We need a new lead build for our water-power construction kit: a toy dragster driven by a water jet. A child of eight or more pumps it up by hand at a launcher and presses a button; the car drives off and the launcher stays behind. It goes to a big toy chain that reopens the price every year, so it has to sit in the middle of the range and reuse what we already mould. Plan on 30,000 kits a year. It must fit our building system: bars 10 mm thick, 8 mm holes at 10 mm steps, module 1 gears with 20 degree teeth, and 6.25 mm chain. The gears, sprockets and chain for the other builds should ride on this car, even if they drive nothing here. Those builds also need seven more hose connections on the water supply.

The car has to fit a classroom shelf space of 420 x 180 x 220 mm (length, width, height), and the whole set should stay under 650 g dry. It takes 170 ml of water at 3.4 bar, and however hard someone pumps, it must not pass 4.3 bar. I want it ready in 60 strokes or fewer, with no more than 120 N on the pump and 25 N on the button. The pump handle must survive 20 N sideways when it's fully up. The car should run at least 5 m on a smooth floor. It gets wet every time, children build it without tools, and it must pass EN 71.

We have our own moulding hall, toolroom, printing and assembly lines. Regular suppliers cover turned, stamped and die-cast metal, wire goods, rubber, foam, wood, blown and thermoformed plastics, small motors and electronics.

**Design reasoning**

**What the jet asks for**

The pressure and the water are given, so the nozzle sets the thrust. A 2.5 mm jet has 4.9 mm² of area. At 0.34 MPa it gives 2 x 0.34 x 4.9 = 3.3 N, with water leaving at about 26 m/s and 130 ml/s. I estimate the dry car at 335 g, or about 505 g with water, so it starts at 6.5 m/s². The pressure falls as the bottle empties. With a mean jet speed near 21 m/s the water carries 0.17 x 21 = 3.6 N s, which would take a mean mass of 0.42 kg to over 8 m/s without losses. Half of that should still cover 5 m.

The pump and reservoir stay on the floor. With their hoses they weigh about 127 g, and on the car they would add more than a third to its dry mass.

**Keeping water over the neck**

The bottle holds about 370 ml, so 170 ml fills it a little under half. Lying flat, its neck would be only half covered and air would escape from the start. Upright on the same mount, it would reach about 227 mm, over the shelf's 220. I tilt it 36 degrees with the neck low and to the rear. Acceleration then also pushes the water toward the neck, and the top comes to 191 mm.

The bottle is PET, 64 mm across with a 1.2 mm wall. At 0.43 MPa the hoop stress is 0.43 x 61.6 / 2.4 = 11 MPa, where PET yields at about 50 MPa. That leaves out the base's pinch seam and repeated filling, so the bottle still has to pass burst and cycle tests. It is blown from a tube, which saves a preform mould.

The bottle screws into a yellow ABS cap. Pressure over the 25 mm neck pushes with 211 N. One 340 degree turn of thread, about 77 mm long and overlapping by 1 mm, carries that at 2.7 MPa, so the cap needs no unscrewing core. The jet must leave level while the bottle leans, so bore and thread pull from the mould in different directions. The nozzle is therefore a separate PC-ABS piece with a slanted disc, cemented into the back of the cap.

Two pegs carry the cap in the chassis. Alone they would let the full bottle tip, so two more pegs, 10 mm lower, sit in saddles on the cap.

**Filling and letting go through one opening**

A tap on the car would have to pass 130 ml/s and would put the child's hand on the moving car. Instead the nozzle is also the filling port. It plugs into an O-ring in the launcher, and a spring-loaded slide rises into its groove.

On the 7 mm nozzle, 0.34 MPa pushes with 13 N. The slide overlaps the nozzle by 0.55 mm and has 3 mm of travel. Its spring reaches 8 N. Friction on both faces, at a coefficient of 0.3, adds 2 x 0.3 x 13 = 8 N, so the button needs up to about 16 N, or 18 N at the highest pressure.

Only that 13 N frees the nozzle from its ring, so the ring is soft EPDM, 40 Shore A, and greased. An ordinary 70 Shore ring could hold the car back. The connecting tube snaps out, so the ring can be reached. At 0.43 MPa up to 69 x 0.43 = 30 N pushes on the tube, so its snaps need a lock that can't be opened under pressure.

**Sixty strokes against 120 N**

The stroke is 81.5 mm. A 20 mm bore would need 314 x 0.43 = 135 N. A 13 mm bore moves 10.8 ml and needs 62 strokes even with no dead room. I choose 16.8 mm at the bottom, opening to 17.5 mm near the top, which moves 18.8 ml.

Nine strokes bring the water and already squeeze the trapped air to 0.9 bar. The other 2.5 bar in 200 ml of air space is 500 ml of free air. The inlet ball's spring holds back 0.17 bar, so the barrel fills only to 0.83 bar absolute. With about 2.4 ml of dead room, a stroke delivers 21.2 x 0.83 - 2.4 x 3.3 = 9.7 ml of it, so 52 more are needed. That makes 61 before leakage; without that spring it would be 47. A plug under the piston keeps the dead room small.

A 120 N push could reach 5.4 bar, so the pump has a relief valve. A 0.67 N/mm spring, compressed 7.9 mm, presses a 6 mm ball onto a contact circle of 14.1 mm²: 0.67 x 7.9 / 14.1 = 0.375 MPa. Inlet and outlet use the same stainless ball with lighter springs. At 4.3 bar the push is greatest with water in the barrel and the ring at the top of its stroke: 239 x 0.43 = 103 N on the knob, plus friction.

The soft TPE suction hose only pushes on. The pressure hose is polyurethane rated for 8 bar, and a nut clamps it at each end. The reservoir's lid has eight spigots: one feeds the pump, and the other seven serve other builds and let air in here.

**A car from stock frames**

Two 150 mm frames stand 50 mm apart as the chassis, and two more of the same carry the launcher. Shorter frames make the deck and nose. One more 100 mm frame in front would bring the length to 465 mm, over the limit. The wheelbase is 190 mm.

Cross-section axles, 7.7 mm across, run directly in the 8 mm holes. Acetal on ABS needs no oil, and nothing rusts. The 150 mm axles carry the wheels, sprockets and chain rings; 100 mm ones carry gears and front pulleys. No gears mesh, so they cost mass but no drive friction.

**Making and building it**

At 30,000 kits, with frames and pegs shared with other kits, injection moulds suit nearly every plastic piece. Structural pieces are ABS; pegs, axles, gears and chain are acetal. Bars get 0.5 degrees of draft, and most have pockets between their holes. The curved rods' slanted holes are drilled in a jig. The washer is die cut, the springs are coiled, and balls, O-rings and hoses are bought.

The factory welds the launcher shut, and cements the piston, unions and nozzle. The child stands up the tower and connects pump and reservoir to it with the hoses, then pegs the chassis round the cap and bottle, adds deck and nose, and pushes in axles, clips, sprockets, gears and wheels. The car clicks in last. For service, the pump's collar prises off to grease the ring and the relief plug unsnaps for rinsing.

**Against the brief**

- Car size: met, 365 x 156 x 191 mm.
- Mass: about 530 g estimated; to be weighed.
- System fit, gears and chain aboard, seven spare connections: met, with 10 mm bars, 8 mm holes at 10 mm steps, module 1 gears with 20 degree teeth, 6.25 mm chain and seven free spigots.
- Water and 3.4 bar: the water is met by calculation. The pressure may fall 0.1 bar short and is to be tested, along with the seals, because the relief valve may open at 3.5 bar and the outlet ball's spring holds back 0.2 bar of that; this spring must become softer.
- No more than 4.3 bar: not met in the sun. Spring and seat scatter of 0.6 mm moves the valve by 0.3 bar, so it opens at 3.5 to 4.0 bar. That leaves about 0.3 bar for lifting the ball, where a spring compressed 8.5 mm would leave none; hard pumping is to be tested. The outlet ball also shuts the bottle off from the relief valve: air pumped to 4.0 bar at 20 °C reaches 5.0 x 323 / 293 - 1.0 = 4.5 bar at 50 °C, so a charged car must not stand in the sun. The valve must move to the hose side of that ball, with a plug that can't be opened under pressure, and be tested for leaks. The outlet union fills the port there, so a branch for the valve has to be worked out first.
- Strokes: missed by calculation, about 61 before leakage. The inlet ball needs a softer spring too; then to be tested.
- Pump push: up to 103 N plus ring friction; to be tested.
- Button: 18 N at most by calculation; to be tested.
- Sideways on the handle: the ABS rod bears 20 N x 104.5 mm / 112 mm³ = 19 MPa, under half the 40 MPa or so at which ABS yields; its short joint in the piston is to be tested.
- 5 m run and building by hand: to be tested. Pegs should need about 30 N and hubs 40 N.
- EN 71: missed while a knock can free a charged car and the connecting tube can be opened under pressure; to be tested once the tower has guides and the tube has its lock.
- Price: not costed; pieces, new moulds and assembly have to be priced before the kit is offered.

The nozzle's groove is the weak spot when docked. Its 18.4 mm³ section reaches 50 MPa at 0.9 N m, or under 3 N sideways at the nose. The launcher stands loose and turns first, so it must not be fixed to a table. If someone holds it, a knock could snap the nozzle and free a charged car, so the tower needs guides that take the load off the nozzle, to be tested by pushing the nose sideways with the tower held. Their place and fixing have to be worked out: bars pegged to the tower beside the chassis would take about five times the push at the nose, and be prised off their pegs. The soft O-ring also needs its grease renewed; once that washes off, I estimate that the car needs about 1.8 bar to leave.

The model that follows doesn't have the relief valve's new place, the softer valve springs, the connecting tube's lock or the tower's guides yet. The kit can't be released without them.

design.py (build123d, millimetres) builds the pieces and their assembly, and ends with product, the parts list, where each made piece names the folder of its shop programs. Its other words: bodies: what moves as one, the first standing still; joins: how the copies of a body hold; joints: a tree, each at 0 in the pose drawn; after: joints that move first; holds_by: the pair that keeps a setting, or hand, or load; stops: copies that meet at the end of a range; springs: their two ends; order: each copy with the way it comes from, and how far; show: about six seconds of the product at work; comes_out: pulls right out; yearly: how many are made in a year; spec: the ratings, loads, sizes and flows of such a product; drives: what moves each axis. Part 1 of 2:

FILE: design.py
"""Water-jet dragster of a snap-together building kit, docked at its launcher, with hand pump and reservoir."""
from math import acos, asin, cos, degrees, pi, radians, sin, sqrt, tan

from build123d import *


# The building system
GRID = 10
HALF = GRID / 2
SIDES = (-1, 1)
HOLE_D, HOLE_WAIST, HOLE_FLARE = 8, 4.6, 0.08
RECESS_D = 8.7  # a countersink at each mouth seats half of a peg's collar
RECESS_DEPTH = (RECESS_D - HOLE_D) / 2
# Studs and pegs grip on three low ribs, between which their tube bends: about 30 N each to push in or pull out
GRIP, GRIP_RIBS, GRIP_RIB_SPAN, STUD_CORE_D = 0.09, 3, 18, 7.92
STUD_D, STUD_L, STUD_PLAIN, STUD_BORE, STUD_DISH = HOLE_D + GRIP, 5, 3, 5.4, 0.2
PEG_L, PEG_COLLAR_D, PEG_COLLAR_LAND = 14, 8.5, 0.16
PEG_DEPTH = PEG_L / 2 + 0.2
LEAD_IN = 0.4
DRAFT, ROUND_DRAFT = 0.5, 1.3  # on flat walls; on round ones and in sockets
CORING_D, CORING_DEPTH, CORING_W, CORING_Y = 1.6, 8, 3.2, (1.7, 4)  # pockets between the holes
FRAME_W, LONG_L, SHORT_L, SQUARE_L, WINDOW_R = 50, 150, 100, 50, 0.6
RAIL_Y = (FRAME_W - GRID) / 2
END_POCKET = (14, 7, 8.4)
LONG_ROD_L, SHORT_ROD_L, LONG_DUAL_L = 110, 50, 150
SOCKET_DEPTH = 8
DUAL_POCKET, HOLE_RING_D = (14, 7.6, 2.4), 9.9
CURVE_R, CURVE_SPAN, CURVE_POCKET, CURVE_WALL, CURVE_VENT_D = 15, 20, 2.9, 1.3, 4
TAB_T, CONVERTER_POCKET = 2, ((6, 1.2), (6, 4), (3.3, 4))
PLATE_L, PLATE_W, PLATE_T, PAD_L, PAD_T, PLATE_CORING_D = 80, 120, 5, 40, 1.5, 5.8

# Axles and what is pushed on them
AXLE_D, AXLE_ARM, LONG_AXLE_L, SHORT_AXLE_L = 7.7, 2.4, 150, 100
HUB_D, HUB_L, HUB_CORING = 12, 10, 5.8
HUB_GRIP, HUB_PLAY = 0.05, 0.04  # a hub grips only the tips of the axle's arms, and goes on with about 40 N
CRANK_D = 4
CLIP_D, CLIP_BORE, CLIP_L, CLIP_MOUTH = 10.5, 7.4, 5, 6.4
TYRE_D, TYRE_W, TYRE_LIP_D, TYRE_FLARE = 70, 12, 50, 1
TYRE_STRETCH = 1.2  # on the rim's diameter
TYRE_GROOVE_R, TYRE_GROOVE_W, TYRE_GROOVE_TOP = 31, 2, 3  # cores out the back
TREAD_COUNT, TREAD_NOTCH = 32, (1.6, 3.2, 4)
RIM_D, RIM_L, WEB_T, WHEEL_RIBS, RIB_T, RIB_H, WHEEL_CRANK_R = 56, 5, 2, 8, 1.4, 2, 20
PULLEY_D, PULLEY_T, PULLEY_RECESS_D, PULLEY_BOSS_D, PULLEY_BOSS_H = 53, 5, 46, 16, 3
RING_BORE, RING_CORD = 50, 3
MODULE, PRESSURE_ANGLE, BACKLASH = 1, 20, 0.15
BIG_TEETH, SMALL_TEETH, GEAR_T, GEAR_LAND, BIG_FACE_D, SMALL_FACE_D, GEAR_CRANK_R = 40, 20, 7, 3.5, 30, 15, 11
BIG_RECESS, SMALL_RECESS = 1, 3
CHAIN_PITCH, LINK_H, LINK_PIN_D, LINK_EYE_D, LINK_BAR_D = 6.25, 3.4, 1.6, 1.8, 2.8
LINK_INNER, LINK_OUTER, LINK_PIN_Y, LINK_CRANK = (1.6, 2.9), (3.1, 4.5), 3.7, (2.05, 4.2)
SPROCKET_T, SPROCKET_SEAT_D, SPROCKET_TIP, SPROCKET_LAND, SPROCKET_RIB_H = 2.6, 2.9, 2.2, 1.2, 1.2
SPROCKET_DRUM_D = 15

# The car; its sizes run from the rear axle, along the chassis
SIDE_Y = FRAME_W / 2 + HALF
TOP_ROW = 4 * GRID
SHAFT_X, TIE_X, WEDGE_X, FRONT_AXLE_X, LOWER_DECK_X = 50, 40, 130, 190, 205
CROSS_ROD_X = LONG_L
DECK_X = CROSS_ROD_X + HALF
TIP_X = LOWER_DECK_X + SHORT_L - HALF
RAKE = degrees(asin(((RING_BORE / 2 + RING_CORD) - TYRE_D / 2 + GRID) / FRONT_AXLE_X))
WEDGE_ANGLE = 13
CAP_PIVOT_Z, BOTTLE_TILT = 30, 36
CURVE_Y = GRID
CHAIN_Y, BIG_SPROCKET_Y, WHEEL_Y, LOWER_CHAIN_Y, BIG_GEAR_Y, PULLEY_Y, SMALL_GEAR_Y = 42, 56, 70, 42, 36, 30.5, 40
CLIP_Y = FRAME_W / 2 - 1 - CLIP_L / 2
REAR_PHASE, LOWER_PHASE, UPPER_PHASE, FRONT_PHASE = 0, 25, 0, 10

# Bottle, cap and nozzle; the neck's thread and ring have the sizes of a 28 mm PCO 1881 finish
BOTTLE_D, BOTTLE_L, BOTTLE_WALL, NECK_WALL, BASE_WALL = 64, 170, 1.2, 1.5, 1.6
NECK_D, NECK_THREAD_D, NECK_PITCH, NECK_THREAD_Z, NECK_TURNS, NECK_CREST, THREAD_FLANK = 25, 27.4, 2.7, 1.8, 2, 0.7, 20
NECK_BEAD_Z, NECK_RING_D, NECK_RING_Z, NECK_L, NECK_BLEND = (9.7, 11.2), 33, (15.4, 17), 27, 8
SHOULDER_Z, DOME_Z, DIMPLE_D, DIMPLE, DIMPLE_BLEND = 65, 141, 19, 0.8, 8
CAP_BORE, CAP_THREAD_BORE, CAP_THREAD_SPAN, FEMALE_CREST, THREAD_PLAY = 27.8, 25.4, 340, 1.1, 0.02
CAP_W, CAP_BOSS_D, CAP_SEAT_Z, CAP_FLOOR = 50, 32, -9.2, 2
SADDLE_X, SADDLE_W, SADDLE_BACK = (21.2, 27.4), 9, -7.6
CAP_POCKET_D, CAP_POCKET_GRID = (6.4, 4.2), (26.4, 25.6)
WASHER_D, WASHER_BORE, WASHER_T, WASHER_SQUEEZE = 27.4, 20.4, 1.5, 0.3
MOUTH_Z = CAP_SEAT_Z + WASHER_T - WASHER_SQUEEZE
NOZZLE_D, JET_D, NOZZLE_BORE, JET_L, GROOVE_D, GROOVE_Z = 7, 2.5, 7, 12, 5.8, (6.1, 7.9, 9.1)
NOZZLE_FLARE_Z, NOZZLE_ROOT_D, NOZZLE_L = (15, 22), (9.6, 11.6), 44
DISC_SEAT_D, DISC_T, DISC_CROWN, KEY_W, KEY_END = 28.8, 3, 0.4, 3, 15.7  # 4.3 bar puts 0.9 MPa of shear on the disc's cemented rim
CEMENT = 0.16  # room for solvent cement

# Launcher; its sizes run from the nozzle's axis, z toward the car
TOWER_X = -93
PLATE_X, PLATE_Y = TOWER_X - GRID + PLATE_L / 2, -HALF
TOWER_Z = PLATE_T + PAD_T
LAUNCHER_X, NOZZLE_Z = TOWER_X + FRAME_W - HALF, TOWER_Z + 65
CASE_W, CASE_NECK_W, CASE_NECK_TOP, CASE_FILLET, CASE_BACK = 50, 12, 47, 6, 1.8
COVER_W, COVER_T, CHAMBER_W, CHAMBER_H, CHANNEL_W, WING_HOLE_DEPTH = 30, 1.5, 26, 46, 6.6, 9.2
GUIDE_D, GUIDE_BOSS_D, SOCKET_D, SOCKET_CORD = 7.3, 12, 9.4, 1.5
CASE_BOSS_D, CASE_BOSS_L, CASE_BOSS_BORE, CASE_LIP_D, TUBE_PLAY = 14.8, 16, 11.2, 15, 0.2
TUBE_ARM_W, TUBE_ARM_L, TUBE_CATCH_W, TUBE_CATCH_Z = 5.6, 10, 3, (2, 4.5)
CATCH, CATCH_PLAY, SLIT_W = 0.5, 0.05, 1.2  # of the snaps that hold the connecting tube and the relief plug
SEAL_Z, NOZZLE_TIP_Z, DOCK_PLAY, DOCK_STOP_D = (-4, -2), -6.5, 0.4, 4.2
SLIDE_Z, SLIDE_T, SLIDE_W, SLIDE_FOOT, SLIDE_PLAY, RELEASE_TRAVEL = 0.9, 2.4, 20, -10, 0.2, 3
KEYHOLE_D, LATCH_D, LATCH_RAMP, BLOCK_W, BLOCK_TOP, SPRING_PIN_D, SPRING_PIN_L = 8, 5.9, 30, 3, 11, 4.4, 4
STEM_W, STEM_T, BUTTON_D, BUTTON_Y, BUTTON_T = 6, 7.6, 20, 53, 3
DRAIN, DRAIN_Y = (1.2, 4), -19.5
LATCH_SPRING = dict(wire=0.6, outer=6, active_coils=7, free_length=18, fitted_length=CHAMBER_H / 2 + SLIDE_FOOT)

# Pump; its sizes run from the floor, x along the ports
PUMP_AT, PUMP_TURN, KNOB_TURN = (-269, 14), 20, -10
COLLAR_TURN = PUMP_TURN - 90
BARREL_D, BARREL_TOP, PISTON_Z = 21, 128.5, 32
BORE_D, BORE_DRAFT = 16.8, 0.22  # on a polished core; the ring is squeezed 23% at the bottom of the stroke and 12% at the top
BORE_MOUTH_D, BORE_MOUTH_L = 18.6, 1.8  # leads the ring in at 17 degrees
LUG_D, LUG_H, LUG_Z = 4, 0.8, 122.5
FOOT_STUD_L, FOOT_FLOOR, CHAMBER_D = 4, 2, 14.4
WING_SPAN, WING_TOP = 40, 18
PUMP_FEET_R = GRID * sqrt(2)  # four studs on a square of two grid steps
OUTLET_Z, INLET_Z, RELIEF_Z, PORT_D, PORT_X = 10.5, 22.5, 14, 12.2, 20
RELIEF_BOX = (12.6, 13)
BALL_D, SEAT_D, SEAT_APEX_X, INLET_FLOOR_X, INLET_PLUG_L, PLUG_L, VALVE_LIFT = 6, 3, 8, 8.5, 5, 8, 1.2
VALVE_RIB_R, VALVE_RIB_T, VENT_D = 2.7, 1, 2.5
BALL_RISE = BALL_D / sqrt(2)
VALVE_SPRING = dict(wire=0.3, outer=5, active_coils=5, free_length=7.5, fitted_length=5.7)
# 0.67 N/mm x 7.9 mm on 14.1 mm2 lifts the ball at 3.75 bar; 0.6 mm of scatter in spring and seat moves that by 0.3 bar
RELIEF_SPRING = dict(wire=0.5, outer=5, active_coils=9, free_length=15.9, fitted_length=8)
PLUG_ARM_W, PLUG_CATCH_Z = 2.6, (5.8, 7.6)
FLANGE_D, FLANGE_T, UNION_BORE = 11.6, 1.5, 2
UNION_THREAD_D, UNION_CORE_D, UNION_PITCH, UNION_CREST, UNION_THREAD_Z, UNION_THREAD_L = 10, 8.4, 2.5, 0.6, 2.9, 6
SPIGOT_D, SPIGOT_L, INLET_SHANK_D = 4.4, 9, 8
INLET_SPIGOT_D, INLET_SPIGOT_L = (4.9, 4.3), 7  # no nut backs this spigot, so it is stouter
SPIGOT_ROOT = FLANGE_T + UNION_THREAD_L
BARB_D, BARB_Z, BARB_TIP_D, BARB_TIP_Z = 5, 11.5, 4, 14.5
NUT_D, NUT_L, NUT_BODY_L, NUT_NOSE_D, NUT_FLUTES, NUT_FLUTE_D = 13.4, 12, 10.6, 8.2, 12, 1.2
NUT_Z = FLANGE_T + 0.5  # the nut stops on the hose, short of the flange
NUT_CONE_D, NUT_CONE_L, NUT_THROAT_L = (6.9, 6.2), 1.2, 1.8  # slips over the plain hose, and squeezes its wall by a fifth where the barb's cone swells it
NUT_BORE, NUT_THREAD_BORE = 10.4, 8.7
NUT_THREAD_SPAN, NUT_THREAD_ANGLES = 120, (270, 450)  # two stretches of thread, each under a window in the nose
HOSE_D, HOSE_BORE = 6, 4
PISTON_D, PISTON_PLUG_D, PISTON_PLUG_L, PISTON_DISC_T, PISTON_L = 16.6, 12, 18, 1.5, 15
PISTON_LAND_D, PISTON_GROOVE, PISTON_RING = 12.2, 3.9, (12, 3)
PISTON_SLEEVE_D, PISTON_HOLLOW_D, ROD_SEAT = 11.2, 8, 7.2
GATE_FLAT, GUIDE_TURN = 0.5, 45  # a flat on one finger of the piston guide keeps the gate's mark off the bore
ROD_Z = PISTON_Z + ROD_SEAT
ROD_W, ROD_ARM = 16.4, 2.5
KNOB_Z, KNOB_L, KNOB_W, KNOB_RIBS, KNOB_RIB_T, KNOB_GAP = 142, 40, 28, 5, 2.8, 2
KNOB_OUTLINE = ((0, 0.62), (0.12, 0.82), (0.3, 0.96), (0.5, 1), (0.7, 0.95), (0.88, 0.78), (1, 0.5))
COLLAR_D, COLLAR_L, COLLAR_TOP_T, COLLAR_PLAY = 23.6, 13, 1.5, 0.2
COLLAR_EASE = 0.3  # the bore widens toward the rim, so that the skirt has room to spring oval
STROKE = BARREL_TOP - PISTON_Z - PISTON_L

# Reservoir
TANK_AT, TANK_TURN = (-222, -23), 35
TANK_D, TANK_WALL, TANK_TOP, TANK_FEET, TANK_EDGE_R = 78, 1.6, 83, 40, 2.5
LID_SKIRT, LID_T, LID_EDGE_R, LID_INNER_L, LID_PLAY, LID_BORE = 18, 2, 3, 7, 0.5, 2.5
RETURN_SPIGOTS, THIN_SPIGOTS, THIN_SPIGOT_D, THIN_BORE = ((-20, 0), (20, 0), (-8, 14), (2, 14)), ((-10, -10), (0, -10), (10, -10)), 3.6, 1.6

ABOVE = (Align.CENTER, Align.CENTER, Align.MIN)
BELOW = (Align.CENTER, Align.CENTER, Align.MAX)
SLOPE, TAPER = tan(radians(DRAFT)), tan(radians(ROUND_DRAFT))


def polar(r, angle):
    return r * cos(radians(angle)), r * sin(radians(angle))


def facing(origin, way):
    return Plane(origin=origin, z_dir=way)


def turned(*points):
    """Half a section, as (radius, z) corners, to revolve about Z."""
    with BuildSketch(Plane.XZ) as section:
        with BuildLine():
            Polyline(*points, close=True)
        make_face()
    return section.sketch


def cross(across, arm, z=0):
    """The four-armed section of axles, hub bores and the pump rod."""
    with BuildSketch(Plane.XY.offset(z)) as section:
        Rectangle(across + 1, arm)
        Rectangle(arm, across + 1)
        Circle(across / 2, mode=Mode.INTERSECT)
    return section.sketch


def hub_bore(z0, z1):
    """The room of a cross bore, and of the four pockets between its arms, which taper to the middle."""
    r, middle = CORING_D / 2, (z0 + z1) / 2
    with BuildPart() as pocket:
        revolve(turned((0, z0), (r, z0), (r - 0.1, middle), (r, z1), (0, z1)), Axis.Z)
    with BuildPart() as room:
        extrude(cross(AXLE_D - HUB_GRIP, AXLE_ARM + HUB_PLAY, z0), amount=z1 - z0)
        for z, inward in ((z0, 1), (z1, -1)):
            extrude(cross(AXLE_D + 2.5 * HOLE_FLARE, AXLE_ARM + HUB_PLAY + 3 * HOLE_FLARE, z), amount=inward * (z1 - z0) * 0.3, taper=2 * ROUND_DRAFT)
        with GridLocations(HUB_CORING, HUB_CORING, 2, 2):
            add(pocket.part)
    return room.part


def peg_hole():
    """The room of a hole through one grid step: a plain waist that grips, and at each mouth a drafted lead-in and the collar's recess."""
    r = HOLE_D / 2
    half = [(r, HOLE_WAIST / 2), (r + HOLE_FLARE, HALF - RECESS_DEPTH + HOLE_FLARE), (RECESS_D / 2, HALF), (0, HALF)]
    with BuildPart() as room:
        revolve(turned(*[(x, -z) for x, z in half[::-1]], *half), Axis.Z)
    return room.part


def socket(depth, dish=0.0):
    """The room of a blind peg hole with the collar's recess, from z = 0 up."""
    r, recess = HOLE_D / 2, RECESS_D / 2
    with BuildPart() as room:
        revolve(turned((0, 0), (recess, 0), (r, RECESS_DEPTH), (r, depth - dish), (0, depth)), Axis.Z)
    return room.part


def coring():
    """The room of a three-cornered pocket between two holes of a bar along X, on its +Y side, from z = 0 up."""
    apex, base = CORING_Y
    with BuildPart() as room:
        with BuildSketch():
            Polygon((0, apex), (CORING_W / 2, base), (-CORING_W / 2, base), align=None)
        extrude(amount=CORING_DEPTH, taper=2 * DRAFT)
    return room.part


def drill_point(d):
    return d / 2 / tan(radians(59))


def drilled_hole(d, depth):
    with BuildPart() as room:
        revolve(turned((0, 0), (d / 2, 0), (d / 2, depth), (0, depth + drill_point(d))), Axis.Z)
    return room.part


def grip_ribs(*corners):
    """The ribs of a stud or peg, from half their section."""
    with BuildPart() as rib:
        revolve(Rot(0, 0, -GRIP_RIB_SPAN / 2) * turned(*corners), Axis.Z, GRIP_RIB_SPAN)
    return [Rot(0, 0, 90 + 360 * k / GRIP_RIBS) * rib.part for k in range(GRIP_RIBS)]


def stud(length=STUD_L, drafted=False):
    """A hollow stud, rooted a little below z = 0; one that stands along the mould's pull tapers toward its end."""
    r, crest, ease = STUD_CORE_D / 2, STUD_D / 2, HOLE_FLARE / 2 if drafted else 0
    ribs = grip_ribs((r - 0.5, -0.3), (crest, -0.3), (crest, STUD_PLAIN), (crest - ease, length - 0.7), (r - 0.5, length - 0.1))
    with BuildPart() as part:
        revolve(turned((0, -0.3), (r, -0.3), (r, STUD_PLAIN), (r - ease, length - LEAD_IN), (r - ease - LEAD_IN, length),
                       (STUD_BORE / 2 + length * TAPER, length), (STUD_BORE / 2, STUD_DISH), (0, 0)), Axis.Z)
        add(ribs)
    return part.part


def beam(length, spare=0.0):
    """A drafted bar of the grid's section, along X from 0."""
    with BuildPart() as part:
        with BuildSketch(Plane.XY.offset(-HALF)):
            with Locations((length / 2, 0)):
                Rectangle(length + 2 * spare, GRID + 2 * spare)
        extrude(amount=GRID, taper=DRAFT)
    return part.part


def row(length):
    return [HALF + GRID * k for k in range(round(length / GRID))]


def frame_holes(length, closed):
    ends = [HALF] if closed else [HALF, length - HALF]
    rails = [(x, y) for x in row(length - GRID * closed) for y in (-RAIL_Y, RAIL_Y)]
    return rails + [(x, y) for x in ends for y in (-GRID, 0, GRID)]


def frame_end_holes(length, closed):
    """Planes on the end faces, looking in, where a hole runs to the nearest upright one."""
    rear = [facing((0, y - FRAME_W / 2, 0), (1, 0, 0)) for y in row(FRAME_W)]
    return rear + ([] if closed else [facing((length, y, 0), (-1, 0, 0)) for y in (-GRID, 0, GRID)])


def frame(length, closed):
    """A frame five holes wide with two studs; a closed one has a plain, cored bar at the studs' end."""
    ends = [(HALF, -90)] if closed else [(HALF, -90), (length - HALF, 90)]
    pockets = [Pos(x + HALF, y, -HALF) * Rot(0, 0, turn) for x in row(length - GRID * (1 + closed)) for y in (-RAIL_Y, RAIL_Y) for turn in (0, 180)]
    pockets += [Pos(x, y, -HALF) * Rot(0, 0, turn) for x, turn in ends for y in (-HALF, HALF)]
    with BuildPart() as part:
        with BuildSketch(Plane.XY.offset(-HALF)):
            Rectangle(length, FRAME_W, align=(Align.MIN, Align.CENTER))
        extrude(amount=GRID, taper=DRAFT)
        with BuildSketch(Plane.XY.offset(HALF)):
            with Locations((length / 2, 0)):
                RectangleRounded(length - 2 * GRID * (1 - SLOPE), FRAME_W - 2 * GRID * (1 - SLOPE), WINDOW_R)
        extrude(amount=-GRID, taper=DRAFT, mode=Mode.SUBTRACT)
        # One rib of each stud faces inward, so that none falls into a rod's end socket
        with Locations(*[Plane(origin=(length, side * RAIL_Y, 0), x_dir=(0, 0, side), z_dir=(1, 0, 0)) for side in SIDES]):
            add(stud())
        with Locations(*frame_holes(length, closed)):
            add(peg_hole(), mode=Mode.SUBTRACT)
        with Locations(*pockets):
            add(coring(), mode=Mode.SUBTRACT)
        with Locations(*frame_end_holes(length, closed)):
            Cylinder(HOLE_D / 2, HALF, align=ABOVE, mode=Mode.SUBTRACT)
        if closed:
            wide, high, deep = END_POCKET
            with BuildSketch(Plane.YZ.offset(length)):
                with GridLocations(wide + 1.4, 0, 2, 1):
                    Rectangle(wide, high)
            extrude(amount=-deep, taper=2 * DRAFT, mode=Mode.SUBTRACT)
            with Locations(*[facing((length + STUD_DISH, y, 0), (-1, 0, 0)) for y in (-RAIL_Y, RAIL_Y)]):
                Cone(STUD_BORE / 2, STUD_BORE / 2 - deep * TAPER, deep, align=ABOVE, mode=Mode.SUBTRACT)
    return part.part


def make_long_frame():
    return frame(LONG_L, closed=True)


def make_short_frame():
    return frame(SHORT_L, closed=False)


def make_square_frame():
    return frame(SQUARE_L, closed=False)


def rod_sockets(length):
    return [facing((0, 0, 0), (1, 0, 0)), facing((length, 0, 0), (-1, 0, 0))]


def rod(length, sockets):
    """Its draft is added outward, so that the walls round the holes keep their thickness."""
    with BuildPart() as part:
        add(beam(length, spare=GRID * SLOPE))
        with Locations(*[(x, 0) for x in row(length)]):
            add(peg_hole(), mode=Mode.SUBTRACT)
        with Locations(*[Pos(x + HALF, 0, -HALF) * Rot(0, 0, turn) for x in row(length - GRID) for turn in (0, 180)]):
            add(coring(), mode=Mode.SUBTRACT)
        if sockets:
            with Locations(*rod_sockets(length)):
                Cylinder(HOLE_D / 2, GRID, mode=Mode.SUBTRACT)
    return part.part


def make_long_rod():
    return rod(LONG_ROD_L, sockets=False)


def make_short_rod():
    return rod(SHORT_ROD_L, sockets=True)


def dual_rod(length, blind, cored):
    """Holes in turn through the top and the side, a stud at one end, and a socket at the other that is blind or ends in the first hole. A cored one shows its side holes' tubes."""
    side_holes = [facing((x, 0, 0), (0, 1, 0)) for x in row(length)[1::2]]
    long, wide, deep = DUAL_POCKET
    with BuildPart() as part:
        add(beam(length))
        if cored:
            for side in SIDES:
                with BuildSketch(Plane.XY.offset(side * HALF)):
                    with Locations(*[(x, 0) for x in row(length)[1::2]]):
                        Rectangle(long, wide)
                    with Locations(*[(x, 0) for x in row(length)[::2]]):
                        Circle(HOLE_RING_D / 2, mode=Mode.SUBTRACT)
                extrude(amount=-side * deep, taper=2 * DRAFT, mode=Mode.SUBTRACT)
            with Locations(*side_holes):
                Cylinder(HOLE_RING_D / 2, wide + 1)
        with Locations(facing((length, 0, 0), (1, 0, 0))):
            add(stud())
        with Locations(*[(x, 0) for x in row(length)[2 * blind::2]], *side_holes):
            add(peg_hole(), mode=Mode.SUBTRACT)
        with Locations(rod_sockets(length)[0]):
            add(socket(SOCKET_DEPTH, LEAD_IN) if blind else socket(PEG_DEPTH), mode=Mode.SUBTRACT)
    return part.part


def make_long_dual_rod():
    return dual_rod(LONG_DUAL_L, blind=True, cored=False)


def make_short_dual_rod():
    return dual_rod(SHORT_ROD_L, blind=False, cored=True)


CURVE_CENTRE = Vector(CURVE_R, HALF)
CURVE_OUTWARD = Vector(*polar(1, 135))
CURVE_MIDDLE = facing(CURVE_CENTRE + CURVE_OUTWARD * (CURVE_R + HALF), -CURVE_OUTWARD)


def make_curved_rod(drilled=True):
    """A quarter turn from the stud at the origin, which points to -Y, to a socket that faces +X."""
    with BuildPart() as tube:
        revolve(turned((0, CURVE_WALL - 0.2), (HALF - 0.1, CURVE_WALL - 0.2), (HALF - 0.1, HALF + 0.4), (CURVE_VENT_D / 2 + 1, GRID - 2.6), (CURVE_VENT_D / 2 + 1, GRID - 1), (0, GRID - 1)), Axis.Z)
    with BuildPart() as part:
        with BuildSketch():
            with BuildLine():
                Polyline((-HALF, HALF), (-HALF, 0), (HALF, 0), (HALF, HALF))
                Polyline((CURVE_R, CURVE_SPAN - HALF), (CURVE_SPAN, CURVE_SPAN - HALF), (CURVE_SPAN, CURVE_SPAN + HALF), (CURVE_R, CURVE_SPAN + HALF))
                CenterArc(CURVE_CENTRE, CURVE_R - HALF, 90, 90)
                CenterArc(CURVE_CENTRE, CURVE_R + HALF, 90, 90)
            make_face()
        extrude(amount=HALF, both=True, taper=2 * DRAFT)
        for side in (-1, 1):
            with BuildSketch(Plane.XY.offset(side * HALF)):
                with Locations(CURVE_CENTRE):
                    Circle(CURVE_R + HALF - CURVE_WALL)
                    Circle(CURVE_R - HALF + CURVE_WALL, mode=Mode.SUBTRACT)
                    Rectangle(2 * CURVE_SPAN, CURVE_SPAN, align=(Align.MAX, Align.MIN), mode=Mode.INTERSECT)
                with Locations((0, HALF)):
                    Circle(HALF, mode=Mode.SUBTRACT)
                with Locations((CURVE_SPAN - PEG_DEPTH - CURVE_WALL, CURVE_SPAN)):
                    Rectangle(GRID, 2 * GRID, align=(Align.MIN, Align.CENTER), mode=Mode.SUBTRACT)
            extrude(amount=-side * CURVE_POCKET, mode=Mode.SUBTRACT)
        with Locations(CURVE_MIDDLE):
            add(tube.part)
        if drilled:
            with Locations(CURVE_MIDDLE):
                add(drilled_hole(HOLE_D, HALF), mode=Mode.SUBTRACT)
                add(drilled_hole(CURVE_VENT_D, GRID + 1), mode=Mode.SUBTRACT)
        with Locations(facing((0, 0, 0), (0, -1, 0))):
            add(stud())
        with Locations((0, HALF)):
            add(peg_hole(), mode=Mode.SUBTRACT)
        with Locations(facing((CURVE_SPAN, CURVE_SPAN, 0), (-1, 0, 0))):
            add(socket(PEG_DEPTH), mode=Mode.SUBTRACT)
    return part.part


def converter(mouth, through):
    """A cube with a hole, on a tab whose stud stands one grid step along X."""
    with BuildPart() as part:
        with BuildSketch(Plane.XY.offset(-HALF - TAB_T)):
            Rectangle(GRID, GRID)
        extrude(amount=GRID + TAB_T, taper=DRAFT)
        with BuildSketch(Plane.XY.offset(-HALF - TAB_T)):
            with Locations((GRID, 0)):
                Rectangle(GRID + 1, GRID)
            with Locations((GRID + HALF, 0)):
                Rectangle(GRID, 2 * GRID, align=(Align.MIN, Align.CENTER), mode=Mode.SUBTRACT)
        extrude(amount=TAB_T, taper=DRAFT)
        with Locations((GRID, 0, -HALF)):
            add(stud(drafted=True))
        with Locations(mouth.offset(HALF) if through else mouth):
            add(peg_hole() if through else socket(SOCKET_DEPTH), mode=Mode.SUBTRACT)
        with BuildSketch(Plane(origin=mouth.origin, x_dir=(0, 0, -1), z_dir=mouth.z_dir)):
            for side in SIDES:
                Polygon(*[(down, side * across) for down, across in CONVERTER_POCKET][::side], align=None)
        extrude(amount=CORING_DEPTH, taper=2 * DRAFT, mode=Mode.SUBTRACT)
    return part.part


def make_side_converter():
    return converter(facing((0, -HALF, 0), (0, 1, 0)), through=True)


def make_end_converter():
    return converter(facing((-HALF, 0, 0), (1, 0, 0)), through=False)


def make_peg():
    """A closed tube; the collar at its waist stops in the recess of either hole."""
    r, crest, bore, end, collar = STUD_CORE_D / 2, STUD_D / 2, STUD_BORE / 2, PEG_L / 2, PEG_COLLAR_D / 2
    half = [(collar, PEG_COLLAR_LAND / 2), (r, PEG_COLLAR_LAND / 2 + collar - r), (r, end - LEAD_IN), (r - LEAD_IN, end), (bore + 0.1, end)]
    ribs = grip_ribs((r - 0.5, 0.1 - end), (crest, 0.7 - end), (crest, end - 0.7), (r - 0.5, end - 0.1))
    with BuildPart() as part:
        revolve(turned(*[(x, -z) for x, z in half[::-1]], *half, (bore, 0)), Axis.Z)
        add(ribs)
    return part.part


def make_base_plate():
    """Thin rings, with a four-pointed opening between every four."""
    columns, rows = round(PLATE_L / GRID), round(PLATE_W / GRID)
    with BuildSketch() as star:
        Circle(PLATE_CORING_D / 2)
        with GridLocations(GRID, GRID, 2, 2):
            Circle(HOLE_RING_D / 2, mode=Mode.SUBTRACT)
    with BuildPart() as part:
        with BuildSketch(Plane.XY.offset(PAD_T)):
            Rectangle(PLATE_L, PLATE_W)
        extrude(amount=PLATE_T, taper=DRAFT)
        with BuildSketch(Plane.XY.offset(PAD_T)):
            Rectangle(PAD_L, PLATE_W)
        extrude(amount=-PAD_T, taper=DRAFT)
        with Locations((0, 0, TOWER_Z - HALF)):
            with GridLocations(GRID, GRID, columns, rows):
                add(peg_hole(), mode=Mode.SUBTRACT)
        with BuildSketch():
            with GridLocations(GRID, GRID, columns - 1, rows - 1):
                add(star.sketch)
        extrude(amount=TOWER_Z, mode=Mode.SUBTRACT)
    return part.part


def axle(length):
    tip = AXLE_D / 2 - 2 * LEAD_IN
    with BuildPart() as part:
        extrude(cross(AXLE_D, AXLE_ARM), amount=length / 2, both=True)
        revolve(turned((0, -length / 2), (tip, -length / 2), (tip + 2, 2 - length / 2), (tip + 2, length / 2 - 2), (tip, length / 2), (0, length / 2)), Axis.Z, mode=Mode.INTERSECT)
    return part.part


def make_long_axle():
    return axle(LONG_AXLE_L)


def make_short_axle():
    return axle(SHORT_AXLE_L)


def make_axle_clip():
    with BuildPart() as part:
        with BuildSketch():
            Circle(CLIP_D / 2)
            Circle(CLIP_BORE / 2, mode=Mode.SUBTRACT)
            Rectangle(CLIP_D, CLIP_MOUTH, align=(Align.MIN, Align.CENTER), mode=Mode.SUBTRACT)
        extrude(amount=CLIP_L / 2, both=True)
    return part.part


def make_wheel_hub():
    top, rim = WEB_T / 2, RIM_D / 2
    with BuildPart() as part:
        revolve(turned((0, top), (rim, top), (rim, -top), (rim - 0.1, top - RIM_L + LEAD_IN), (rim - 0.1 - LEAD_IN, top - RIM_L), (rim - WEB_T, top - RIM_L), (rim - WEB_T - 0.15, -top), (0, -top)), Axis.Z)
        for end in (-1, 1):
            with BuildSketch():
                Circle(HUB_D / 2 + 0.1)
            extrude(amount=end * HUB_L / 2, taper=ROUND_DRAFT)
        with BuildSketch(Plane.XY.offset(top)):
            with PolarLocations(HUB_D / 2 - 0.5, WHEEL_RIBS):
                Rectangle((TYRE_LIP_D - HUB_D) / 2, RIB_T, align=(Align.MIN, Align.CENTER))
        extrude(amount=RIB_H)
        add(hub_bore(-HUB_L / 2, HUB_L / 2), mode=Mode.SUBTRACT)
        with Locations((*polar(WHEEL_CRANK_R, 180 / WHEEL_RIBS), top)):
            Cylinder(CRANK_D / 2 + 1, RIB_H, align=ABOVE)
            Cylinder(CRANK_D / 2, HUB_L, mode=Mode.SUBTRACT)
    return part.part


def make_tyre():
    r, side, lip, seat = TYRE_D / 2, TYRE_W / 2, TYRE_LIP_D / 2, (RIM_D - TYRE_STRETCH) / 2
    deep, wide, long = TREAD_NOTCH
    with BuildPart() as part:
        revolve(turned((lip, WEB_T / 2), (lip + TYRE_FLARE, side), (r - 1.2, side), (r - 0.2, side - 1), (r, 0), (r - 0.2, 1 - side), (r - 1.2, -side),
                       (RIM_D / 2 + TYRE_FLARE, -side), (seat, WEB_T / 2 - RIM_L), (seat, WEB_T / 2)), Axis.Z)
        revolve(turned((TYRE_GROOVE_R - TYRE_GROOVE_W / 2, -side), (TYRE_GROOVE_R + TYRE_GROOVE_W / 2, -side),
                       (TYRE_GROOVE_R + TYRE_GROOVE_W / 4, TYRE_GROOVE_TOP), (TYRE_GROOVE_R - TYRE_GROOVE_W / 4, TYRE_GROOVE_TOP)), Axis.Z, mode=Mode.SUBTRACT)
        for end, stagger in ((1, 0), (-1, 180 / TREAD_COUNT)):
            with BuildSketch(Plane.XY.offset(end * side)):
                with PolarLocations(r, TREAD_COUNT, stagger):
                    Rectangle(2 * deep, wide)
            extrude(amount=-end * long, taper=4 * DRAFT, mode=Mode.SUBTRACT)
    return part.part


def make_pulley():
    r, side = PULLEY_D / 2, PULLEY_T / 2
    back, front = side + PULLEY_BOSS_H - HUB_L, side + PULLEY_BOSS_H
    with BuildPart() as part:
        revolve(turned((0, front), (HUB_D / 2 - 0.1, front), (HUB_D / 2, side), (r, side), (r, -side), (PULLEY_RECESS_D / 2, -side), (PULLEY_RECESS_D / 2 - 0.2, side - WEB_T),
                       (HUB_D / 2 + 0.1, side - WEB_T), (HUB_D / 2, back), (0, back)), Axis.Z)
        revolve(turned((PULLEY_BOSS_D / 2 - 1, side), (PULLEY_BOSS_D / 2 - 0.9, front), (PULLEY_BOSS_D / 2 + 0.1, front), (PULLEY_BOSS_D / 2 + 0.5, side)), Axis.Z)
        Torus((RING_BORE + RING_CORD) / 2, RING_CORD / 2, mode=Mode.SUBTRACT)
        add(hub_bore(back, front), mode=Mode.SUBTRACT)
        with GridLocations(0, 2 * WHEEL_CRANK_R, 1, 2):
            Cylinder(CRANK_D / 2, PULLEY_T, mode=Mode.SUBTRACT)
    return part.part


def gear_tooth(teeth, inward):
    """One involute tooth on +X, carried on inward as a rib for the bevel."""
    pitch_r = MODULE * teeth / 2
    base_r, tip_r = pitch_r * cos(radians(PRESSURE_ANGLE)), pitch_r + MODULE

    def involute(r):
        return degrees(tan(acos(base_r / r)) - acos(base_r / r))

    half = degrees((pi * MODULE / 2 - BACKLASH) / 2 / pitch_r) + involute(pitch_r)
    with BuildSketch() as tooth:
        with BuildLine():
            for side in (-1, 1):
                ThreePointArc(*[polar(r, side * (half - involute(r))) for r in (base_r, pitch_r, tip_r)])
            Line(*[polar(tip_r, side * (half - involute(tip_r))) for side in (-1, 1)])
            Polyline(polar(base_r, half), polar(inward, half), polar(inward, -half), polar(base_r, -half))
        make_face()
    return tooth.sketch


def gear(teeth, face_d, recess):
    """A spur gear whose teeth roll over into a bevel, so that it also meshes at right angles. The hub's back is at z = 0."""
    root, tip, face = MODULE * (teeth / 2 - 1.25), MODULE * (teeth / 2 + 1), face_d / 2
    back = HUB_L - GEAR_T
    with BuildPart() as tooth:
        extrude(Plane.XY.offset(back) * gear_tooth(teeth, face - 0.5), amount=GEAR_T)
        with BuildSketch(Plane.XZ):
            with BuildLine():
                Polyline((face, HUB_L), (0, HUB_L), (0, back), (tip + 0.1, back), (tip + 0.1, back + GEAR_LAND - 1))
                SagittaArc((tip + 0.1, back + GEAR_LAND - 1), (face, HUB_L), -0.9)
            make_face()
        revolve(axis=Axis.Z, mode=Mode.INTERSECT)
    with BuildPart() as part:
        revolve(turned((0, 0), (HUB_D / 2 - 0.1, 0), (HUB_D / 2, back), (root, back), (root, back + GEAR_LAND - 1), (face, HUB_L - 1.2), (face, HUB_L),
                       (face - 1.2, HUB_L), (face - 1.5, HUB_L - recess), (0, HUB_L - recess)), Axis.Z)
        with PolarLocations(0, teeth):
            add(tooth.part)
        if face_d > 2 * HUB_D:
            revolve(turned((HUB_D / 2, back), (root - 2, back), (face - 1, HUB_L - recess - WEB_T), (HUB_D / 2 + 0.1, HUB_L - recess - WEB_T)), Axis.Z, mode=Mode.SUBTRACT)
            with BuildSketch(Plane.XY.offset(HUB_L - recess - WEB_T)):
                with PolarLocations(HUB_D / 2 - 0.5, WHEEL_RIBS, 180 / WHEEL_RIBS):
                    Rectangle(root - 1.5 - HUB_D / 2, RIB_T, align=(Align.MIN, Align.CENTER))
            extrude(amount=-RIB_H - 0.8)
            with Locations((0, -GEAR_CRANK_R, HUB_L)):
                Cylinder(CRANK_D / 2, GEAR_T, align=BELOW, mode=Mode.SUBTRACT)
        add(hub_bore(0, HUB_L - recess), mode=Mode.SUBTRACT)
    return part.part


def make_big_gear():
    return gear(BIG_TEETH, BIG_FACE_D, BIG_RECESS)


def make_small_gear():
    return gear(SMALL_TEETH, SMALL_FACE_D, SMALL_RECESS)


def chain_radius(teeth):
    return CHAIN_PITCH / 2 / sin(pi / teeth)


def sprocket(teeth):
    """A tooth gap lies on +X."""
    r, step, seat = chain_radius(teeth), 360 / teeth, SPROCKET_SEAT_D / 2
    tip = r + SPROCKET_TIP
    land = degrees(SPROCKET_LAND / 2 / tip)
    with BuildPart() as part:
        with BuildSketch():
            with BuildLine():
                for k in range(teeth):
                    centre = Vector(*polar(r, k * step))
                    before, floor, after = [centre + Vector(*polar(seat, k * step + turn)) for turn in (-105, 180, 105)]
                    ThreePointArc(before, floor, after)
                    following = Vector(*polar(r, (k + 1) * step)) + Vector(*polar(seat, (k + 1) * step - 105))
                    Polyline(after, polar(tip, (k + 0.5) * step - land), polar(tip, (k + 0.5) * step + land), following)
            make_face()
        extrude(amount=SPROCKET_T / 2, both=True)
        for end in (-1, 1):
            with BuildSketch():
                Circle(HUB_D / 2 + 0.1)
            extrude(amount=end * HUB_L / 2, taper=ROUND_DRAFT)
        if r > HUB_D:
            with BuildSketch():
                with PolarLocations(HUB_D / 2 - 0.5, WHEEL_RIBS):
                    Rectangle(r - 3.5 - HUB_D / 2, RIB_T, align=(Align.MIN, Align.CENTER))
                Circle(r - 3.2, mode=Mode.INTERSECT)
            extrude(amount=SPROCKET_T / 2 + SPROCKET_RIB_H, both=True)
            with Locations(polar(r - 7, 180 / WHEEL_RIBS)):
                Cylinder(CRANK_D / 2, HUB_L, mode=Mode.SUBTRACT)
        else:
            Cylinder(SPROCKET_DRUM_D / 2, SPROCKET_T + 2 * SPROCKET_RIB_H)
        add(hub_bore(-HUB_L / 2, HUB_L / 2), mode=Mode.SUBTRACT)
    return part.part


def make_small_sprocket():
    return sprocket(10)


def make_middle_sprocket():
    return sprocket(20)


def make_big_sprocket():
    return sprocket(30)


def make_chain_link():
    """The bar and its two pins lie on Y; the eyes, one pitch along X, spring over the next link's pins."""
    start, end = LINK_CRANK
    with BuildPart() as part:
        with BuildSketch(Plane.XZ.offset(-LINK_INNER[0])):
            Circle(LINK_H / 2)
            Rectangle(end, LINK_H, align=(Align.MIN, Align.CENTER))
        extrude(amount=LINK_INNER[0] - LINK_INNER[1])
        with BuildSketch(Plane.XZ.offset(-LINK_OUTER[0])):
            with Locations((CHAIN_PITCH, 0)):
                Circle(LINK_H / 2)
                Rectangle(CHAIN_PITCH - start, LINK_H, align=(Align.MAX, Align.CENTER))
                Circle(LINK_EYE_D / 2, mode=Mode.SUBTRACT)
        extrude(amount=LINK_OUTER[0] - LINK_OUTER[1])
        with Locations((start, LINK_INNER[1], 0)):
            Box(end - start, LINK_OUTER[0] - LINK_INNER[1], LINK_H, align=(Align.MIN, Align.MIN, Align.CENTER))
        with Locations(facing((0, 0, 0), (0, 1, 0))):
            Cylinder(LINK_BAR_D / 2, LINK_INNER[0], align=ABOVE)
            Cylinder(LINK_PIN_D / 2, LINK_PIN_Y, align=ABOVE)
        chamfer(part.edges().filter_by(GeomType.CIRCLE).filter_by_position(Axis.Y, LINK_PIN_Y - 0.01, LINK_PIN_Y + 0.01), 0.25)
        mirror(about=Plane.XZ)
    return part.part


def bottle_section(neck_wall=0.0, wall=0.0, base_wall=0.0):
    """Half the bottle's outline, set in by its walls; the mouth is at z = 0."""
    r, neck = BOTTLE_D / 2 - wall, NECK_D / 2 - neck_wall
    throat, rim, centre = (neck, NECK_L + neck_wall * 0.45), (DIMPLE_D / 2, BOTTLE_L - base_wall), (0, BOTTLE_L - DIMPLE - base_wall)
    with BuildSketch(Plane.XZ) as section:
        with BuildLine():
            Polyline(centre, (0, 0), (neck, 0), throat)
            TangentArc((r, SHOULDER_Z), throat, tangent=(0, -1))
            Line((r, SHOULDER_Z), (r, DOME_Z))
            TangentArc((r, DOME_Z), rim, tangent=(0, 1))
            TangentArc(centre, rim, tangent=(1, 0))
        make_face()
        fillet(section.vertices().sort_by_distance(throat)[0], NECK_BLEND + neck_wall)
        fillet(section.vertices().sort_by_distance(rim)[0], DIMPLE_BLEND - base_wall)
    return section.sketch


def ridge(root_r, crest_r, crest, pitch, span):
    """A stretch of a right-handed thread, which starts on +X at z = 0."""
    root = crest + 2 * abs(crest_r - root_r) * tan(radians(THREAD_FLANK))
    with BuildPart() as part:
        with BuildLine():
            Helix(pitch, pitch * span / 360, crest_r)
        add(turned((root_r, -root / 2), (crest_r, -crest / 2), (crest_r, crest / 2), (root_r, root / 2)))
        sweep(is_frenet=True)
    return part.part


def on_helix(z, pitch, angle):
    return Pos(0, 0, z + pitch * angle / 360) * Rot(0, 0, angle)


def flank_to_flank(male_d, male_crest, female_bore):
    """How far along the axis a female ridge lies from the male ridge that it bears on."""
    return (male_crest + FEMALE_CREST + (male_d - female_bore) * tan(radians(THREAD_FLANK))) / 2 + THREAD_PLAY


def make_bottle(hollow=True):
    """The neck's thread, bead and ring are solid; the wall thickens toward the neck and the base."""
    root = NECK_D / 2 - 0.2
    with BuildPart() as part:
        revolve(bottle_section(), Axis.Z)
        for d, (low, high) in ((NECK_THREAD_D, NECK_BEAD_Z), (NECK_RING_D, NECK_RING_Z)):
            revolve(turned((root, low), (d / 2, low + LEAD_IN), (d / 2, high), (root, high)), Axis.Z)
        with Locations(*[on_helix(NECK_THREAD_Z, NECK_PITCH, 90 + 360 * k) for k in range(NECK_TURNS)]):
            add(ridge(root, NECK_THREAD_D / 2, NECK_CREST, NECK_PITCH, 360))
        if hollow:
            revolve(bottle_section(NECK_WALL, BOTTLE_WALL, BASE_WALL), Axis.Z, mode=Mode.SUBTRACT)
    return part.part


def place(origin, x, z):
    return Location(Plane(origin=origin, x_dir=x, z_dir=z))


CAR = Pos(0, 0, TYRE_D / 2) * Rot(0, -RAKE, 0)
# The cap's Z is the bottle's axis, and its -X runs up the block
CAP = Pos((CAR * Pos(0, 0, CAP_PIVOT_Z)).position) * Rot(0, 90 - BOTTLE_TILT, 0) * Pos(-RAIL_Y, 0, 0)
NOZZLE = place((LAUNCHER_X + NOZZLE_TIP_Z, 0, NOZZLE_Z), (0, 1, 0), (1, 0, 0))
NOZZLE_SEAT = NOZZLE.inverse() * CAP * Pos(0, 0, CAP_SEAT_Z)
STOP_PEG = (CAP.inverse() * CAR * Pos(0, 0, CAP_PIVOT_Z - GRID)).position
CAP_SIDE_HOLES = [facing((x, side * CAP_W / 2, 0), (0, -side, 0)) for x in (-RAIL_Y, 0, RAIL_Y) for side in SIDES]
CAP_SADDLES = [facing((STOP_PEG.X, side * CAP_W / 2, STOP_PEG.Z), (0, -side, 0)) for side in SIDES]
CAP_TOP_HOLES = [facing((-CAP_W / 2, y, 0), (1, 0, 0)) for y in (-CURVE_Y, CURVE_Y)]
CAP_THREAD_Z = MOUTH_Z + NECK_THREAD_Z + flank_to_flank(NECK_THREAD_D, NECK_CREST, CAP_THREAD_BORE)
CAP_THREAD_FROM = 90 + (360 - CAP_THREAD_SPAN) / 2


def make_cap():
    """The block's bore is closed all round the washer; the nozzle's disc is cemented into its back."""
    back, r = CAP_SEAT_Z - DISC_T, CAP_BORE / 2
    waist = on_helix(CAP_THREAD_Z, NECK_PITCH, CAP_THREAD_FROM + CAP_THREAD_SPAN / 2).position.Z
    with BuildPart() as part:
        with BuildSketch(Plane.XY.offset(HALF)):
            Rectangle(CAP_W, CAP_W)
        extrude(amount=-GRID, taper=DRAFT)
        with BuildSketch(Plane.XY.offset(-HALF)):
            Circle(CAP_BOSS_D / 2)
        extrude(amount=back + HALF, taper=2 * DRAFT)
        # A saddle at each lower corner sits on a stop peg, so that the jet can swing neither up nor down
        with BuildSketch(Plane.XY.offset(HALF)):
            with Locations(*[(sum(SADDLE_X) / 2, side * (CAP_W - SADDLE_W) / 2) for side in SIDES]):
                Rectangle(SADDLE_X[1] - SADDLE_X[0], SADDLE_W)
        extrude(amount=SADDLE_BACK - HALF, taper=DRAFT)
        with Locations(*CAP_SADDLES):
            add(socket(PEG_DEPTH), mode=Mode.SUBTRACT)
        revolve(turned((0, back), (DISC_SEAT_D / 2 + DISC_T * TAPER, back), (DISC_SEAT_D / 2, CAP_SEAT_Z), (r + (waist - CAP_SEAT_Z) * TAPER, CAP_SEAT_Z), (r, waist),
                       (r + (HALF - waist) * 2 * TAPER, HALF), (0, HALF)), Axis.Z, mode=Mode.SUBTRACT)
        with Locations((0, 0, back)):
            Box(KEY_W + CEMENT, CAP_BOSS_D, DISC_T, align=(Align.CENTER, Align.MIN, Align.MIN), mode=Mode.SUBTRACT)
        with Locations(on_helix(CAP_THREAD_Z, NECK_PITCH, CAP_THREAD_FROM)):
            add(ridge(r + 0.4, CAP_THREAD_BORE / 2, FEMALE_CREST, NECK_PITCH, CAP_THREAD_SPAN))
        with Locations(*CAP_SIDE_HOLES, *CAP_TOP_HOLES):
            add(socket(SOCKET_DEPTH, LEAD_IN), mode=Mode.SUBTRACT)
        with GridLocations(2 * GRID, 2 * RAIL_Y, 2, 2):
            add(peg_hole(), mode=Mode.SUBTRACT)
        # Pockets in the back keep the walls even
        with BuildSketch(Plane.XY.offset(-HALF)):
            with Locations((-RAIL_Y, 0), *[(RAIL_Y - 0.5, y) for y in (-GRID, 0, GRID)]):
                Circle(CAP_POCKET_D[0] / 2)
            with GridLocations(*CAP_POCKET_GRID, 2, 2):
                Circle(CAP_POCKET_D[1] / 2)
        extrude(amount=GRID - CAP_FLOOR, taper=ROUND_DRAFT, mode=Mode.SUBTRACT)
    return part.part


def make_nozzle():
    """The tip is at z = 0. The tube runs up to a slanted, keyed disc, whose face is the washer's seat."""
    r, rim, (shoulder, floor, run_out) = NOZZLE_D / 2, (DISC_SEAT_D - CEMENT) / 2, GROOVE_Z
    with BuildPart() as disc:
        revolve(turned((0, 0), (rim, 0), (rim + DISC_T * TAPER, -DISC_T), (0, -DISC_T - DISC_CROWN)), Axis.Z)
        Box(KEY_W, KEY_END, DISC_T - LEAD_IN, align=(Align.CENTER, Align.MIN, Align.MAX))
    with BuildPart() as part:
        revolve(turned((0, 0), (r - 0.9, 0), (r - 0.1, 1.2), (r, shoulder - 3), (r, shoulder), (GROOVE_D / 2, shoulder), (GROOVE_D / 2, floor), (r, run_out), (r, NOZZLE_FLARE_Z[0]),
                       (NOZZLE_ROOT_D[0] / 2, NOZZLE_FLARE_Z[1]), (NOZZLE_ROOT_D[1] / 2, NOZZLE_L), (0, NOZZLE_L)), Axis.Z)
        fillet(part.edges().filter_by(GeomType.CIRCLE).filter_by(lambda e: abs(e.radius - GROOVE_D / 2) < 0.01).sort_by(Axis.Z)[-1], 1.5)
        split(bisect_by=Plane(NOZZLE_SEAT).offset(-1), keep=Keep.BOTTOM)
        with Locations(NOZZLE_SEAT):
            add(disc.part)
        revolve(turned((0, 0), (JET_D / 2, 0), (JET_D / 2 + JET_L * SLOPE, JET_L), (NOZZLE_BORE / 2, NOZZLE_L), (0, NOZZLE_L)), Axis.Z, mode=Mode.SUBTRACT)
    return part.part


def make_washer():
    with BuildPart() as part:
        with BuildSketch():
            Circle(WASHER_D / 2)
            Circle(WASHER_BORE / 2, mode=Mode.SUBTRACT)
        extrude(amount=WASHER_T)
    return part.part


def case_outline(width, z):
    """The launcher's square with its neck."""
    with BuildSketch(Plane.XY.offset(z)) as outline:
        Rectangle(width, CASE_W)
        Rectangle(CASE_NECK_W, CASE_NECK_TOP, align=(Align.CENTER, Align.MIN))
        fillet([v for v in outline.vertices() if abs(v.Y - CASE_W / 2) < 0.01 and abs(v.X) < CASE_NECK_W], CASE_FILLET)
    return outline.sketch


CASE_SIDE_HOLES = [facing((side * CASE_W / 2, y, 0), (-side, 0, 0)) for y in (-RAIL_Y, 0, RAIL_Y) for side in (-1, 1)]
CASE_BOSS_END = -HALF - CASE_BOSS_L
CONNECTION_L = SEAL_Z[1] - CASE_BOSS_END

TUBE_WINDOW_W, TUBE_WINDOW_Z = TUBE_CATCH_W + TUBE_PLAY, (CASE_BOSS_END + TUBE_CATCH_Z[0] - CATCH_PLAY, CASE_BOSS_END + TUBE_CATCH_Z[1] + TUBE_PLAY)
SLIDE_BACK, SLIDE_FRONT = SLIDE_Z - SLIDE_T / 2, SLIDE_Z + SLIDE_T / 2


def make_launcher_body():
    floor = CASE_BACK - HALF
    with BuildPart() as part:
        extrude(case_outline(CASE_W, HALF), amount=-GRID, taper=DRAFT)
        with BuildSketch(Plane.XY.offset(HALF)):
            Rectangle(CHAMBER_W, CHAMBER_H + 0.1)
            Rectangle(CHANNEL_W, CASE_NECK_TOP + 1, align=(Align.CENTER, Align.MIN))
        extrude(amount=floor - HALF, taper=DRAFT, mode=Mode.SUBTRACT)
        with BuildSketch(Plane.XY.offset(-HALF)):
            Circle(CASE_BOSS_D / 2 + CASE_BOSS_L * TAPER)
        extrude(amount=-CASE_BOSS_L, taper=ROUND_DRAFT)
        # The socket's lip, the stop block, the slide's rails and the spring's cheeks
        with BuildSketch(Plane.XY.offset(floor)):
            Circle(CASE_LIP_D / 2)
            with GridLocations(SLIDE_W - 4, 0, 2, 1):
                Rectangle(RIB_T, CHAMBER_H - 4)
        extrude(amount=SLIDE_BACK - SLIDE_PLAY - floor)
        with BuildSketch(Plane.XY.offset(floor)):
            Rectangle(BLOCK_W, BLOCK_TOP, align=(Align.CENTER, Align.MIN))
            with Locations(*[(side * (LATCH_SPRING["outer"] / 2 + 1.2), -CHAMBER_H / 2 + 2) for side in (-1, 1)]):
                Rectangle(RIB_T + 0.2, 5)
        extrude(amount=SLIDE_FRONT - floor, taper=DRAFT)
        Cylinder(GUIDE_D / 2, GRID, mode=Mode.SUBTRACT)
        with Locations((0, 0, CASE_BOSS_END)):
            Cone(CASE_BOSS_BORE / 2 + CONNECTION_L * SLOPE, CASE_BOSS_BORE / 2, CONNECTION_L, align=ABOVE, mode=Mode.SUBTRACT)
        # Two arms with windows take the connecting tube's catches; lifted, they free it and its ring
        with BuildSketch(Plane.XY.offset(CASE_BOSS_END)):
            with GridLocations(0, TUBE_ARM_W + SLIT_W, 1, 2):
                Rectangle(2 * CASE_BOSS_D, SLIT_W)
        extrude(amount=TUBE_ARM_L, taper=DRAFT, mode=Mode.SUBTRACT)
        with Locations((0, 0, TUBE_WINDOW_Z[0])):
            Box(2 * CASE_BOSS_D, TUBE_WINDOW_W, TUBE_WINDOW_Z[1] - TUBE_WINDOW_Z[0], align=ABOVE, mode=Mode.SUBTRACT)
        with Locations(*[facing((x, -CASE_W / 2, 0), (0, -1, 0)) for x in (-RAIL_Y, 0, RAIL_Y)]):
            add(stud())
        with GridLocations(2 * RAIL_Y, 2 * GRID, 2, 2):
            add(peg_hole(), mode=Mode.SUBTRACT)
        with Locations(*CASE_SIDE_HOLES):
            add(socket(WING_HOLE_DEPTH), mode=Mode.SUBTRACT)
    return part.part


def make_launcher_cover():
    with BuildPart() as part:
        extrude(case_outline(COVER_W, HALF), amount=COVER_T)
        chamfer(part.edges().group_by(Axis.Z)[-1], LEAD_IN)
        # A boss that bears the latch's pull, and lips that locate the cover
        with BuildSketch(Plane.XY.offset(HALF)):
            Circle(GUIDE_BOSS_D / 2)
            with GridLocations(CHAMBER_W - RIB_T - 0.2, 0, 2, 1):
                Rectangle(RIB_T, CHAMBER_H - 0.2)
        extrude(amount=SLIDE_FRONT + SLIDE_PLAY - HALF)
        with Locations((0, 0, HALF + COVER_T)):
            CounterSinkHole(GUIDE_D / 2, GUIDE_D / 2 + 0.6)
        with Locations((0, DRAIN_Y, HALF)):
            with GridLocations(2 * DRAIN[0] + 0.2, 0, 2, 1):
                Box(*DRAIN, 2 * COVER_T, mode=Mode.SUBTRACT)
    return part.part


def make_release_slide():
    """Drawn up, with the lower edge of its slot in the nozzle's groove. The nozzle's tip pushes the ramp on that edge down, with about 10 N."""
    rise = (KEYHOLE_D - LATCH_D) / 2
    with BuildPart() as part:
        with BuildSketch():
            with Locations((0, SLIDE_FOOT)):
                Rectangle(SLIDE_W, CHAMBER_H / 2 - SLIDE_FOOT, align=(Align.CENTER, Align.MIN))
            Rectangle(STEM_W, BUTTON_Y + 1, align=(Align.CENTER, Align.MIN))
            with Locations((0, (rise + RELEASE_TRAVEL) / 2)):
                SlotCenterToCenter(RELEASE_TRAVEL - rise, KEYHOLE_D, rotation=90, mode=Mode.SUBTRACT)
            Rectangle(BLOCK_W + 4 * SLIDE_PLAY, BLOCK_TOP + RELEASE_TRAVEL, align=(Align.CENTER, Align.MIN), mode=Mode.SUBTRACT)
        extrude(amount=SLIDE_T / 2, both=True)
        with Locations((0, rise, 0)):
            Cone(KEYHOLE_D / 2 - 0.05, KEYHOLE_D / 2 + SLIDE_T / 2 * tan(radians(LATCH_RAMP)), SLIDE_T / 2, align=ABOVE, mode=Mode.SUBTRACT)
        with BuildSketch():
            with Locations((0, BLOCK_TOP + 2 * RELEASE_TRAVEL)):
                Rectangle(SLIDE_T, BUTTON_Y + 1 - BLOCK_TOP - 2 * RELEASE_TRAVEL, align=(Align.CENTER, Align.MIN))
        extrude(amount=STEM_T / 2, both=True, taper=DRAFT)
        with Locations(facing((0, SLIDE_FOOT, 0), (0, -1, 0))):
            Cylinder(LATCH_SPRING["outer"] / 2 + 0.3, RIB_T, align=BELOW)
            Cone(SPRING_PIN_D / 2, SPRING_PIN_D / 2 - LEAD_IN, SPRING_PIN_L, align=ABOVE)
        with BuildSketch():
            with BuildLine():
                Polyline((0, BUTTON_Y + BUTTON_T), (0, BUTTON_Y - 0.6), (BUTTON_D / 2, BUTTON_Y + 0.4), (BUTTON_D / 2, BUTTON_Y + 1.8))
                TangentArc((0, BUTTON_Y + BUTTON_T), (BUTTON_D / 2, BUTTON_Y + 1.8), tangent=(1, 0))
            make_face()
        revolve(axis=Axis.Y)
    return part.part


def valve_ribs(z, angles=(90, 210, 330)):
    """Ribs that centre a valve's spring and stop its ball."""
    with BuildSketch(Plane.XY.offset(z)) as ribs:
        with Locations(*[Rot(0, 0, angle) * Pos(VALVE_RIB_R, 0) for angle in angles]):
            Rectangle(GUIDE_D / 2 - VALVE_RIB_R + 0.3, VALVE_RIB_T, align=(Align.MIN, Align.CENTER))
    return ribs.sketch


def floor_to_ball(sizes):
    """From the far end of a valve's spring to the centre of the ball that lies in it."""
    return sizes["fitted_length"] + sqrt((BALL_D / 2) ** 2 - (sizes["outer"] / 2 - sizes["wire"]) ** 2)


def rib_length(sizes):
    return floor_to_ball(sizes) - VALVE_LIFT - sqrt((BALL_D / 2) ** 2 - VALVE_RIB_R**2)


PLUG_R = (SOCKET_D - CEMENT) / 2


def plug(length):
    """Corners of a tapered plug below z = 0, from its well's mouth round to the flange."""
    return (GUIDE_D / 2, -length), (PLUG_R - 0.2, -length), (PLUG_R + 0.2 * TAPER, 0.2 - length), (PLUG_R + length * TAPER, 0)


def catches(r, span, wide):
    """Two catches on X that stand out from the radius r; span: how far below z = 0 their square face and their ramp's foot lie."""
    face, foot = span
    with BuildSketch(Plane.XZ) as section:
        for side in SIDES:
            Polygon(*[(side * x, -z) for x, z in ((r - 0.6, face), (r + CATCH, face), (r + CATCH, face + LEAD_IN), (r - 0.2, foot), (r - 0.6, foot))][::-side], align=None)
    with BuildPart() as part:
        extrude(section.sketch, amount=wide / 2, both=True)
    return part.part


def union(*below):
    """Flange, moulded thread for the nut, and the hose's barbed spigot; the corners below the flange close the section."""
    core, neck = UNION_CORE_D / 2, SPIGOT_D / 2
    with BuildPart() as part:
        revolve(turned((FLANGE_D / 2, 0), (FLANGE_D / 2, FLANGE_T), (core, FLANGE_T), (core, SPIGOT_ROOT), (neck + LEAD_IN, SPIGOT_ROOT), (neck, SPIGOT_ROOT + LEAD_IN), (neck, BARB_Z - 0.1),
                       (BARB_D / 2, BARB_Z), (BARB_TIP_D / 2, BARB_TIP_Z), (UNION_BORE / 2, BARB_TIP_Z), (UNION_BORE / 2 + 0.4, 0), *below), Axis.Z)
        with Locations(*[on_helix(UNION_THREAD_Z, UNION_PITCH, angle) for angle in (0, 180, 360)]):
            add(ridge(core - 0.2, UNION_THREAD_D / 2, UNION_CREST, UNION_PITCH, 180))
    return part.part
